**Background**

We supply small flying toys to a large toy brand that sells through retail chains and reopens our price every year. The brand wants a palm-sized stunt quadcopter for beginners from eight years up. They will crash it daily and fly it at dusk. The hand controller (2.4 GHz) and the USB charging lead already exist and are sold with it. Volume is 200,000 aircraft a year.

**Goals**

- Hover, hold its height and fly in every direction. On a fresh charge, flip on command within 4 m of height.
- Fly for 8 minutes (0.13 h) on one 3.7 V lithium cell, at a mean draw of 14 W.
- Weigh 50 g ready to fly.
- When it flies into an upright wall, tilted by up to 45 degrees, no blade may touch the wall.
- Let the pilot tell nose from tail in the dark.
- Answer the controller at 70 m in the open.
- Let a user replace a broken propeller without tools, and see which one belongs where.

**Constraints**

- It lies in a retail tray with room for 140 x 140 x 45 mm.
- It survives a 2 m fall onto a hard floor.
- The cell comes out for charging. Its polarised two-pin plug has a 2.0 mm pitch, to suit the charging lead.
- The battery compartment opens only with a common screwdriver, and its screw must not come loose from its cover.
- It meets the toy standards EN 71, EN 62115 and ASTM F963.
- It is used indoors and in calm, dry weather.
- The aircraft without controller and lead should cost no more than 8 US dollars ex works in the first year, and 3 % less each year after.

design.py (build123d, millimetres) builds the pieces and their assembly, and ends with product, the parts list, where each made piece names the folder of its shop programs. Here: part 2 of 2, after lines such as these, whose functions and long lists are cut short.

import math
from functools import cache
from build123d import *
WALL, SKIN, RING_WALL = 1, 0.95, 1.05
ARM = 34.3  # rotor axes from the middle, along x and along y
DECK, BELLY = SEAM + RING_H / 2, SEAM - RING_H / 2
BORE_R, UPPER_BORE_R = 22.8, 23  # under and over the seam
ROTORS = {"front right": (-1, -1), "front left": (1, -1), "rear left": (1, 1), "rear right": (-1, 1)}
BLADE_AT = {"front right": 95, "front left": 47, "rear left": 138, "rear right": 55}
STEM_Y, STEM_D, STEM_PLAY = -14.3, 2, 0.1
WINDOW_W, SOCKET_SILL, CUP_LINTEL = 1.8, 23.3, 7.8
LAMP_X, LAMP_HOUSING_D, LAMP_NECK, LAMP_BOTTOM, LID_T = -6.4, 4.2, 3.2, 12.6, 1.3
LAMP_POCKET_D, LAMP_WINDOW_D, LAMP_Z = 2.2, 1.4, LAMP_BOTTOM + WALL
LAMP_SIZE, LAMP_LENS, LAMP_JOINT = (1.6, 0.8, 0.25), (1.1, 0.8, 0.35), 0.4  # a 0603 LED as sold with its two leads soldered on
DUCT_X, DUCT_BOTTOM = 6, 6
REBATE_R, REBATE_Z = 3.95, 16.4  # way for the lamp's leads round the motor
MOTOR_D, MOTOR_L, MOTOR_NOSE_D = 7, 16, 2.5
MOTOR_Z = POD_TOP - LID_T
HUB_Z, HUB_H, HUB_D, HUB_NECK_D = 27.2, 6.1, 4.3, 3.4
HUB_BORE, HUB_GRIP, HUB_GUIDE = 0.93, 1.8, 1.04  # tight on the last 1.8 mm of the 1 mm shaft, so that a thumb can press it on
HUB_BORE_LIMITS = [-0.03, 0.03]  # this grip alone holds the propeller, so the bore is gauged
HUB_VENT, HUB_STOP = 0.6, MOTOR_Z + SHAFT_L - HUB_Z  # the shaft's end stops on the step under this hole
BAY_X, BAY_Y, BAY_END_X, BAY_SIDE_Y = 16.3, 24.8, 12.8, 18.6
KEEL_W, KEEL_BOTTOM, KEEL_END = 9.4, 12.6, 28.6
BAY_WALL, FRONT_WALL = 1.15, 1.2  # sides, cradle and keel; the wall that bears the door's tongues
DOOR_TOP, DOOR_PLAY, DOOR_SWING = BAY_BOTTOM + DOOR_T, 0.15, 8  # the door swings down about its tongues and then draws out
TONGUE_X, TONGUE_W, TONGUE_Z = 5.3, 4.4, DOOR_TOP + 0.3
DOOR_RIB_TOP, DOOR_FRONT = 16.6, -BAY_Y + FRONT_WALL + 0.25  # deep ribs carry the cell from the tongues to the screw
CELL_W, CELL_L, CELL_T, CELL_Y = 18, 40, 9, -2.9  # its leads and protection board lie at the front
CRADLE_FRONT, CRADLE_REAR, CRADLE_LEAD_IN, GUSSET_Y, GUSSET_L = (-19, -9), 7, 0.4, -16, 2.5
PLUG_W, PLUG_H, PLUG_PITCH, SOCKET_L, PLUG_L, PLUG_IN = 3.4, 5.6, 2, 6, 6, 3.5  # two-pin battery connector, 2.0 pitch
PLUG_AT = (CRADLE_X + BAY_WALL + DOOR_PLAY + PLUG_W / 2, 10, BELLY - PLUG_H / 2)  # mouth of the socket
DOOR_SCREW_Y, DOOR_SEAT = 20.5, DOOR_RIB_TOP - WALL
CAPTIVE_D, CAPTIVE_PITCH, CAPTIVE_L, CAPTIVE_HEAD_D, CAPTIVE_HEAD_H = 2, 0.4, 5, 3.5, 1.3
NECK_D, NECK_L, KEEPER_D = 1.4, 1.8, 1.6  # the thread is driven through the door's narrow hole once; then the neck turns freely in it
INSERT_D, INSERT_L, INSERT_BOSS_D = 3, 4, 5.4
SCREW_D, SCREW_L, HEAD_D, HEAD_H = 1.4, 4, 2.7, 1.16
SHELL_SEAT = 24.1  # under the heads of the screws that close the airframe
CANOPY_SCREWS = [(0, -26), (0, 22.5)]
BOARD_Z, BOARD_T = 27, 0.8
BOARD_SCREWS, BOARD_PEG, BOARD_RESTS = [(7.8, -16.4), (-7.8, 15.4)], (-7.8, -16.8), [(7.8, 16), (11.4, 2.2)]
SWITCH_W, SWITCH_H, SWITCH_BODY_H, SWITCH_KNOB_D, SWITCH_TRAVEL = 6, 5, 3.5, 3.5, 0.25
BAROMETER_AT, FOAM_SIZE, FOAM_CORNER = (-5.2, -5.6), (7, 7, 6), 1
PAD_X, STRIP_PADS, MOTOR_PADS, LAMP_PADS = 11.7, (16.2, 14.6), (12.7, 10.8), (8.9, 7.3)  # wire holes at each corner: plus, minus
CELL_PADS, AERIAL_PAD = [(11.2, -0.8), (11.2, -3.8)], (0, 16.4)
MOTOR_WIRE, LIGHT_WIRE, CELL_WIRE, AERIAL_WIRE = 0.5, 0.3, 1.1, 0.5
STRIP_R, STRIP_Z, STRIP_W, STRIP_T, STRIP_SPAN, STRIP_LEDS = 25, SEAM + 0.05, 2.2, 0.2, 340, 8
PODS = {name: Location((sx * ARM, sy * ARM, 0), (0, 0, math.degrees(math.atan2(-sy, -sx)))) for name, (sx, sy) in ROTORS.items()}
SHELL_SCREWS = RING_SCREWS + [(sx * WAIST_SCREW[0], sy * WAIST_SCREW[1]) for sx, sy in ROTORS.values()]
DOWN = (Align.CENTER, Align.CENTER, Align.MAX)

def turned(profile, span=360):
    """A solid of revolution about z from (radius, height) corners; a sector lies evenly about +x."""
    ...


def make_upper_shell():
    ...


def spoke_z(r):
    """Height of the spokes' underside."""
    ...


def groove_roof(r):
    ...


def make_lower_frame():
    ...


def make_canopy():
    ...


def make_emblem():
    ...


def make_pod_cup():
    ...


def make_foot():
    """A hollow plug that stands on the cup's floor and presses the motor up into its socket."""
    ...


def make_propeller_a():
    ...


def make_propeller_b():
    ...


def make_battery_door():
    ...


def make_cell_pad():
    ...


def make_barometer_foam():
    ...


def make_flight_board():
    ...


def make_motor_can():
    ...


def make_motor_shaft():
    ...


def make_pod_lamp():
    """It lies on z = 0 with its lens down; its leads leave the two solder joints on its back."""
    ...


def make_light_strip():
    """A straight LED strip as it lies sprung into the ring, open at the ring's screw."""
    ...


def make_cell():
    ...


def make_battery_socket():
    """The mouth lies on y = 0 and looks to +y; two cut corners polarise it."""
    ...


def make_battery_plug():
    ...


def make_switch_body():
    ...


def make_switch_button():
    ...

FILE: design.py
def make_screw():
    with BuildPart() as screw:
        add(turned([(0, -SCREW_L), (0.15, -SCREW_L), (SCREW_D / 2, 1.1 - SCREW_L), (SCREW_D / 2, 0), (HEAD_D / 2, 0), (HEAD_D / 2, 0.65), (HEAD_D / 2 - 0.4, HEAD_H), (0, HEAD_H)]))
        with Locations((0, 0, HEAD_H)), PolarLocations(0, 2, angular_range=180):
            Box(1.4, 0.35, 0.7, align=DOWN, mode=Mode.SUBTRACT)  # cross recess
    return screw.part


def make_door_screw():
    r, neck, head = CAPTIVE_D / 2, NECK_D / 2, CAPTIVE_HEAD_D / 2
    with BuildPart() as screw:
        add(turned([(0, -CAPTIVE_L), (r - 0.25, -CAPTIVE_L), (r, 0.25 - CAPTIVE_L), (r, -NECK_L), (neck, -NECK_L), (neck, 0), (head, 0), (head, 0.7), (head - 0.5, CAPTIVE_HEAD_H), (0, CAPTIVE_HEAD_H)]))
        with Locations((0, 0, CAPTIVE_HEAD_H)), PolarLocations(0, 2, angular_range=180):
            Box(2, 0.45, 0.9, align=DOWN, mode=Mode.SUBTRACT)  # cross recess
    return screw.part


def make_insert():
    with BuildPart() as insert:
        Cylinder(INSERT_D / 2, INSERT_L, align=DOWN)
        Hole(CAPTIVE_D / 2)
    return insert.part


def lead(d, colour, corners):
    """A wire along straight runs between the corners, each rounded to a little over three diameters or more."""
    points = [Vector(p) for p in corners]
    ways = [(b - a).normalized() for a, b in zip(points, points[1:])]
    through = [(points[0], ways[0])]
    for point, before, after in zip(points[1:], ways, ways[1:]):
        reach = 3.1 * d * math.tan(math.radians(before.get_angle(after)) / 2)
        through += [(point - before * reach, before), (point + after * reach, after)]
    through.append((points[-1], ways[-1]))
    through = [p for p, q in zip(through, [*through[1:], None]) if q is None or (q[0] - p[0]).length > 0.05]
    return {"d": d, "finish": f"{colour} plastic", "through": [["airframe", [round(v, 2) for v in p], [round(v, 3) for v in way]] for p, way in through]}


def rotor_leads(name):
    """Both leads of one corner's motor, pod lamp and light strip. All come round the board's edge and into their holes from above, where they are soldered in plain view."""
    (sx, sy), at = ROTORS[name], lambda *p: (PODS[name] * Location(p)).position
    corner = lambda *points: [(sx * x, sy * y, z) for x, y, z in points]
    wall, rebate, top, leads = UPPER_BORE_R + WALL + 0.6, (MOTOR_D / 2 + REBATE_R) / 2, BOARD_Z + BOARD_T, []
    for k, side in enumerate((1, -1)):
        across = -side * sx * sy
        y, x, run, pad = 0.27 * across, DUCT_X - WALL - 0.35, lambda r: spoke_z(r) + 0.75, MOTOR_PADS[k]
        rise = corner((16.2 + 0.4 * k, pad, run(wall) + 0.2), (14.4, pad, top + 1.7), (PAD_X, pad, top + 1.7), (PAD_X, pad, top - 0.1))
        leads.append(lead(MOTOR_WIRE, (("red", "blue"), ("white", "black"))[sx * sy > 0][k], [at(0, y, MOTOR_Z - MOTOR_L + 0.4), at(0, y, CUP_LINTEL), at(x, y, CUP_LINTEL), at(x, y, run(x)), at(wall, y, run(wall)), *rise]))
        leg, z, y, run, pad = LAMP_X - across * (LAMP_SIZE[0] - LAMP_JOINT) / 2, REBATE_Z + 0.9 + 0.3 * across, 0.25 * across, lambda r: groove_roof(r) - 0.5, LAMP_PADS[k]
        round_motor = [at(rebate * math.cos(math.radians(a)) * 1.02, rebate * math.sin(math.radians(a)) * 1.02, z) for a in range(160, 10, -20)]
        rise = corner((14 + 0.5 * k, 13.5, run(wall)), (14 + 0.5 * k, pad, run(wall)), (13.7, pad, top + 1), (PAD_X, pad, top + 1), (PAD_X, pad, top - 0.1))
        leads.append(lead(LIGHT_WIRE, ("red", "black")[k], [at(leg, 0, LAMP_Z + LAMP_SIZE[2] + LAMP_JOINT), at(leg, 0, z), at(-rebate - 0.5, 0.2, z), *round_motor, at(rebate + 0.1, y, z), at(rebate + 0.1, y, run(rebate)),
                                                            at(wall + 1, y, run(wall + 1)), *rise]))
        z, lane, pad, low, high = STRIP_Z + STRIP_W / 2, PAD_X - 1.2 - 0.6 * k, STRIP_PADS[k], top + 1, top + 3.8
        slack = corner((13.2 + 0.4 * k, 15.4 - 1.7 * k, low - 0.2), (lane, 13.4, top + 2.8), (lane, 9, high), (lane, 1, high), (lane, 1, low + 0.6), (lane, 12, low + 0.6), (PAD_X - 2.2, pad, low), (PAD_X, pad, low), (PAD_X, pad, top - 0.1))  # lets the upper shell lift off
        leads.append(lead(LIGHT_WIRE, ("red", "black")[k], [at(STRIP_R, 0.8 * across, z), at(STRIP_R + 1.5, 0.8 * across, z), *slack]))
    return leads


def supply_leads():
    """Cell to plug, 30 mm; board to socket, in a loop that lets the connector come 30 mm out of the bay; and the aerial, a quarter wave."""
    (x, y, z), tab, low, leads = PLUG_AT, CELL_Y - CELL_L / 2 + 1.4, DOOR_TOP + CELL_WIRE / 2 + 0.1, []
    for colour, up, pad, lane in zip(("red", "black"), (PLUG_PITCH / 2, -PLUG_PITCH / 2), CELL_PADS, (x + 1, x + 2.2)):
        turn = y + SOCKET_L + 3.2 * CELL_WIRE + 1.2 * (up > 0)
        leads.append(lead(CELL_WIRE, colour, [(CELL_W / 2, tab, z + up - 0.5), (x + 0.6, tab, z + up - 0.5), (x + 1.2, GUSSET_Y + 1, z + up - 0.5), (x + 1.2, -7, z + up - 4.5), (x + 0.8, 0.5, z + up), (x, y - PLUG_L, z + up)]))
        leads.append(lead(CELL_WIRE, colour, [(*pad, BOARD_Z), (*pad, low), (lane, pad[1] + 6, low), (lane, y + SOCKET_L / 2 + 1, low), (lane - 0.2 - 0.6 * (up > 0), turn, low), (x, turn, z + up), (x, y + SOCKET_L, z + up)]))
    (x, y), run, end = AERIAL_PAD, BELLY + 2.2, (BAY_Y + 1.8, KEEL_BOTTOM + 1.8)
    return [*leads, lead(AERIAL_WIRE, "white", [(x, y, BOARD_Z), (x, y, run), (-2.5, KEEL_END + 1.4, run), (-2.5, *end), (2.8, *end)])]


if __name__ == "__main__":
    cup, foot, prop_a, prop_b = make_pod_cup(), make_foot(), make_propeller_a(), make_propeller_b()
    can, shaft, lamp, strip, screw = make_motor_can(), make_motor_shaft(), make_pod_lamp(), make_light_strip(), make_screw()
    pods, board_top, upward = list(PODS.values()), BOARD_Z + BOARD_T, (180, 0, 0)
    hub = {name: Location((sx * ARM, sy * ARM, HUB_Z), (0, 0, BLADE_AT[name])) for name, (sx, sy) in ROTORS.items()}
    assembly = Compound(children=[
        Location() * make_lower_frame(),  # Lower frame-1
        Location() * make_upper_shell(),  # Upper shell-1
        Location() * make_canopy(),  # Canopy-1
        Location() * make_emblem(),  # Emblem-1
        Location() * make_battery_door(),  # Battery door-1
        *[pod * cup for pod in pods],  # Pod cup
        *[pod * foot for pod in pods],  # Foot
        *[hub[name] * prop_a for name in ("front left", "rear right")],  # Propeller A
        *[hub[name] * prop_b for name in ("front right", "rear left")],  # Propeller B
        *[pod * Location((0, 0, MOTOR_Z)) * can for pod in pods],  # Motor can
        *[pod * Location((0, 0, MOTOR_Z)) * shaft for pod in pods],  # Motor shaft
        *[pod * Location((LAMP_X, 0, LAMP_Z)) * lamp for pod in pods[:2]],  # Blue pod LED
        *[pod * Location((LAMP_X, 0, LAMP_Z)) * lamp for pod in pods[2:]],  # Green pod LED
        *[pod * strip for pod in pods[:2]],  # Blue LED strip
        *[pod * strip for pod in pods[2:]],  # Green LED strip
        Location((0, 0, BOARD_Z)) * make_flight_board(),  # Flight board-1
        Location((0, STEM_Y, board_top)) * make_switch_body(),  # Power switch-1
        Location((0, STEM_Y, board_top)) * make_switch_button(),  # Power switch button-1
        Location((*BAROMETER_AT, board_top)) * make_barometer_foam(),  # Barometer foam-1
        Location((0, CELL_Y, BELLY)) * make_cell(),  # Battery-1
        Location(PLUG_AT, (0, 0, 180)) * make_battery_plug(),  # Battery plug-1
        Location(PLUG_AT, (0, 0, 180)) * make_battery_socket(),  # Battery socket-1
        Location((0, CELL_Y, DOOR_TOP)) * make_cell_pad(),  # Battery pad-1
        *[Location((x, y, SHELL_SEAT), upward) * screw for x, y in SHELL_SCREWS],  # Screw
        *[Location((x, y, DECK - SKIN), upward) * screw for x, y in CANOPY_SCREWS],  # Screw
        *[Location((x, y, board_top)) * screw for x, y in BOARD_SCREWS],  # Screw
        Location((0, DOOR_SCREW_Y, DOOR_RIB_TOP), upward) * make_insert(),  # Door insert-1
        Location((0, DOOR_SCREW_Y, DOOR_SEAT), upward) * make_door_screw(),  # Door screw-1
    ])

    MOTOR = "coreless motor 7 x 16, shaft 1 x 7, 3.7 V, 17000 rpm/V, 0.7 ohm"
    SWITCH = "tactile switch 6 x 6 x 5, surface mount, 1.6 N"
    WHITE, RED = {"material": "ABS", "finish": "#f2f2f5 plastic"}, {"material": "PP", "finish": "#ea3a34 plastic"}
    propellers = dict(zip(ROTORS, ("Propeller B-1", "Propeller A-1", "Propeller B-2", "Propeller A-2")))
    lamps = ["Blue pod LED-1", "Blue pod LED-2", "Green pod LED-1", "Green pod LED-2"]
    strips = ["Blue LED strip-1", "Blue LED strip-2", "Green LED strip-1", "Green LED strip-2"]
    corners = list(enumerate(ROTORS, 1))
    spin = lambda turns: {name: 360 * turns * sx * sy for name, (sx, sy) in ROTORS.items()}
    above, below = [0, 0, 1], [0, 0, -1]
    product = {
        "name": "Ring-guard stunt toy quadcopter",
        "yearly": 200000,
        "balances": True,
        "pieces": {
            "Lower frame": {"folder": "lower_frame", **WHITE},
            "Upper shell": {"folder": "upper_shell", **WHITE},
            "Battery door": {"folder": "battery_door", **WHITE},
            "Pod cup": {"folder": "pod_cup", **WHITE},
            "Canopy": {"folder": "canopy", "material": "ABS", "finish": "#1b1e24 plastic"},
            "Emblem": {"folder": "emblem", "material": "ABS", "finish": "#c22a34 plastic"},
            "Propeller A": {"folder": "propeller_a", **RED},
            "Propeller B": {"folder": "propeller_b", **RED},
            "Foot": {"folder": "foot", "material": "silicone", "finish": "black rubber"},
            "Battery pad": {"folder": "battery_pad", "material": "foam", "finish": "black foam"},
            "Barometer foam": {"folder": "barometer_foam", "material": "foam", "finish": "black foam"},
            "Flight board": {"folder": "flight_board", "material": "FR4", "finish": "green plastic"},
            "Motor can": {"bought": MOTOR, "material": "steel, nickel plated", "finish": "nickel", "grams": 2.75},
            "Motor shaft": {"bought": MOTOR, "material": "stainless steel", "finish": "steel", "grams": 0.15},
            "Blue pod LED": {"bought": "pre-wired LED 0603, blue, 3 V 10 mA", "material": "epoxy", "finish": "#3060ff plastic"},
            "Green pod LED": {"bought": "pre-wired LED 0603, green, 3 V 10 mA", "material": "epoxy", "finish": "#30e060 plastic"},
            "Blue LED strip": {"bought": "flexible LED strip 2.2 x 148, 8 blue LEDs with resistors, 3.7 V 40 mA", "material": "polyimide", "finish": "#3060ff plastic", "grams": 0.13, "flexible": True},
            "Green LED strip": {"bought": "flexible LED strip 2.2 x 148, 8 green LEDs with resistors, 3.7 V 40 mA", "material": "polyimide", "finish": "#30e060 plastic", "grams": 0.13, "flexible": True},
            "Power switch": {"bought": SWITCH, "material": "pa6", "finish": "black plastic", "grams": 0.25},
            "Power switch button": {"bought": SWITCH, "material": "pom", "finish": "grey plastic", "grams": 0.034},
            "Battery": {"bought": "lithium polymer battery 9 x 18 x 40, 3.7 V, 0.5 Ah, 20 C, with protection board", "material": "cell in aluminium foil", "finish": "aluminium", "grams": 12},
            "Battery plug": {"bought": "polarised battery plug, 2 pins at 2.0 pitch, 9 A", "material": "pa6", "finish": "white plastic", "grams": 0.2},
            "Battery socket": {"bought": "polarised battery socket, 2 pins at 2.0 pitch, 9 A", "material": "pa6", "finish": "white plastic", "grams": 0.2},
            "Screw": {"bought": f"TAPPING {SCREW_D}x{SCREW_L}"},
            "Door insert": {"bought": f"INSERT M{CAPTIVE_D}x{INSERT_L}"},
            "Door screw": {"bought": f"captive pan head screw M{CAPTIVE_D} x {CAPTIVE_L}, cross recess, necked shank", "material": "steel", "finish": "zinc steel",
                           "threads": [{"male": True, "d": CAPTIVE_D, "pitch": CAPTIVE_PITCH, "from": [0, 0, -NECK_L], "to": [0, 0, -CAPTIVE_L]}]},
        },
        "bodies": {"airframe": ["Lower frame-1"], "switch button": ["Power switch button-1"], **{f"{name} rotor": [f"Motor shaft-{k}", propellers[name]] for k, name in corners}},
        "joins": [
            *[[f"Motor can-{k}", seat, "press"] for k, _ in corners for seat in ("Lower frame-1", f"Pod cup-{k}")],  # on three ribs 0.35 wide, not on the whole bore
            *[[f"Motor shaft-{k}", propellers[name], "press"] for k, name in corners],
            *[[f"Pod cup-{k}", "Lower frame-1", "snap"] for k, _ in corners],
            *[[lamp, f"Pod cup-{k}", "glue"] for k, lamp in enumerate(lamps, 1)],
            ["Emblem-1", "Canopy-1", "glue"],
            ["Power switch-1", "Flight board-1", "solder"],
            ["Barometer foam-1", "Canopy-1", "glue"],  # by the backing on its top; no adhesive comes near the barometer's vent
            ["Battery pad-1", "Battery door-1", "glue"],  # by its own backing
            ["Door insert-1", "Lower frame-1", "press"],  # pressed in hot
            ["Battery plug-1", "Battery socket-1", "press"],  # held by its spring contacts, and pulled by hand for each charge
        ],
        "joints": [
            *[{"name": name, "type": "hinge", "on": "airframe", "moves": f"{name} rotor", "at": [sx * ARM, sy * ARM, MOTOR_Z], "axis": above} for name, (sx, sy) in ROTORS.items()],
            {"name": "switch", "type": "slide", "on": "airframe", "moves": "switch button", "at": [0, STEM_Y, board_top + SWITCH_H], "axis": below, "range": [0, SWITCH_TRAVEL]},
        ],
        # With its propeller each motor hovers at 28,700 rpm, 0.65 mN m and 1.25 A. Peak and speed are full throttle on a charged cell: 2 A and 24 g of thrust.
        "drives": [{"joint": name, "by": [f"Motor can-{k}", f"Motor shaft-{k}"], "rated": 0.0007, "peak": 0.0011, "speed": 37000 * 6, "brake": False} for k, name in corners],
        # Rail VBAT: the cell, 3.7 V, 4 A in a hover and 8.5 A at full throttle, through its protection board, the 9 A plug and 24 AWG leads to J1.
        # Rail +3V0: regulator U5, 3.0 V, 40 mA, for controller U1, radio U2, gyroscope and accelerometer U3 and barometer U4, all on the board.
        # Motors: VBAT, switched low-side by Q1 to Q4 (2 A, 0.2 W each at a 3 V gate), two leads from J2 to J5 through the deep spoke and the cup's duct. No brakes or encoders.
        # Blocked rotor: U1 reads each drain through D7 to D10. With no rotor voltage between pulses, or 4 A in one, for 0.2 s it stops all four; that motor has then warmed by under 3 K.
        # Lights: VBAT, 50 mA a corner, switched by Q5 (nose) and Q6 (tail); strips from J6 to J9, pod LEDs from J10 to J13 beside the motor leads.
        # Power button SW1 carries under 0.1 mA: it starts U5, which U1 then holds on. Emergency stop is a radio command, on which U1 pulls all four gates low.
        # The last cable is the aerial, whose far end is free.
        "cables": [*(wire for name in ROTORS for wire in rotor_leads(name)), *supply_leads()],
        "order": [
            {"put": ["Lower frame-1"]},
            {"put": ["Door insert-1"], "from": below, "travel": 15},
            # Each pod is built in the open: the motor's leads are drawn up the duct as it goes onto its ledges, and the lamp's are laid in the rebate behind the seated can.
            # The four are twisted together, and drawn through the ring's wall into the spoke's groove as the pod goes home.
            *[step for k, lamp in enumerate(lamps, 1) for step in (
                {"group": f"pod {k}", "steps": [{"put": [f"Pod cup-{k}"]}, {"put": [f"Foot-{k}"], "from": above, "travel": 25},
                                                {"put": [f"Motor can-{k}", f"Motor shaft-{k}"], "from": above, "travel": 20}, {"put": [lamp], "from": above, "travel": 22}]},
                {"put": [f"@pod {k}"], "from": below, "travel": 25})],
            # The battery's pigtail and the aerial are soldered on before the board goes in
            {"group": "board", "steps": [{"put": ["Flight board-1"]}, {"put": ["Power switch-1", "Power switch button-1"], "from": above, "travel": 8}]},
            {"put": ["@board"], "from": above, "travel": 10},
            {"put": ["Screw-11", "Screw-12"], "from": above, "travel": 10},  # then the leads are soldered from above, the strips' just before the top goes on
            {"group": "top", "steps": [
                {"put": ["Upper shell-1"]},
                {"put": strips, "from": below, "travel": 8},  # dry: their own spring holds them on the ribs until the frame's ledges shut them in
                {"put": ["Canopy-1"], "from": above, "travel": 10},
                {"put": ["Emblem-1"], "from": above, "travel": 8},
                {"put": ["Barometer foam-1"], "from": below, "travel": 12},
                {"put": ["Screw-9", "Screw-10"], "from": below, "travel": 10}]},
            {"put": ["@top"], "from": above, "travel": 15},
            {"put": [f"Screw-{k}" for k in range(1, len(SHELL_SCREWS) + 1)], "from": below, "travel": 30},
            {"put": list(propellers.values()), "from": above, "travel": 12},
            # The socket hangs on the board's leads and the plug on the cell's: they are mated outside the bay and stowed with the cell
            {"group": "connector", "steps": [{"put": ["Battery socket-1"]}, {"put": ["Battery plug-1"], "from": [0, -1, 0], "travel": 6}]},
            {"put": ["@connector"], "from": below, "travel": 20},
            {"put": ["Battery-1"], "from": below, "travel": 20},
            {"group": "door", "steps": [{"put": ["Battery door-1"]}, {"put": ["Battery pad-1"], "from": above, "travel": 6}]},
            {"put": ["@door"], "turn": {"at": [0, FRONT_WALL - BAY_Y, TONGUE_Z], "axis": [-1, 0, 0], "angle": DOOR_SWING}, "path": [[0, FRONT_WALL + 0.3, -0.1], [0, 0, -15]]},
            {"put": ["Door screw-1"], "from": below, "travel": 15},
        ],
        "show": [
            {"move": {"switch": SWITCH_TRAVEL}, "seconds": 0.3},
            {"move": {"switch": 0}, "seconds": 0.2},
            {"light": True, "seconds": 0.5},
            {"move": spin(2), "seconds": 1.5},
            {"move": spin(12), "seconds": 3.5, "steady": True},
        ],
        "tolerances": {name: {"features": [{"at": [0, 0, HUB_STOP - HUB_GRIP / 2], "d": HUB_BORE, "size": HUB_BORE_LIMITS}]} for name in ("Propeller A", "Propeller B")},
        "spec": {"size": [123.8, 123.8, 38.6], "grams": 50, "volts": 3.7, "watts": 14, "run_hours": 0.13},
    }
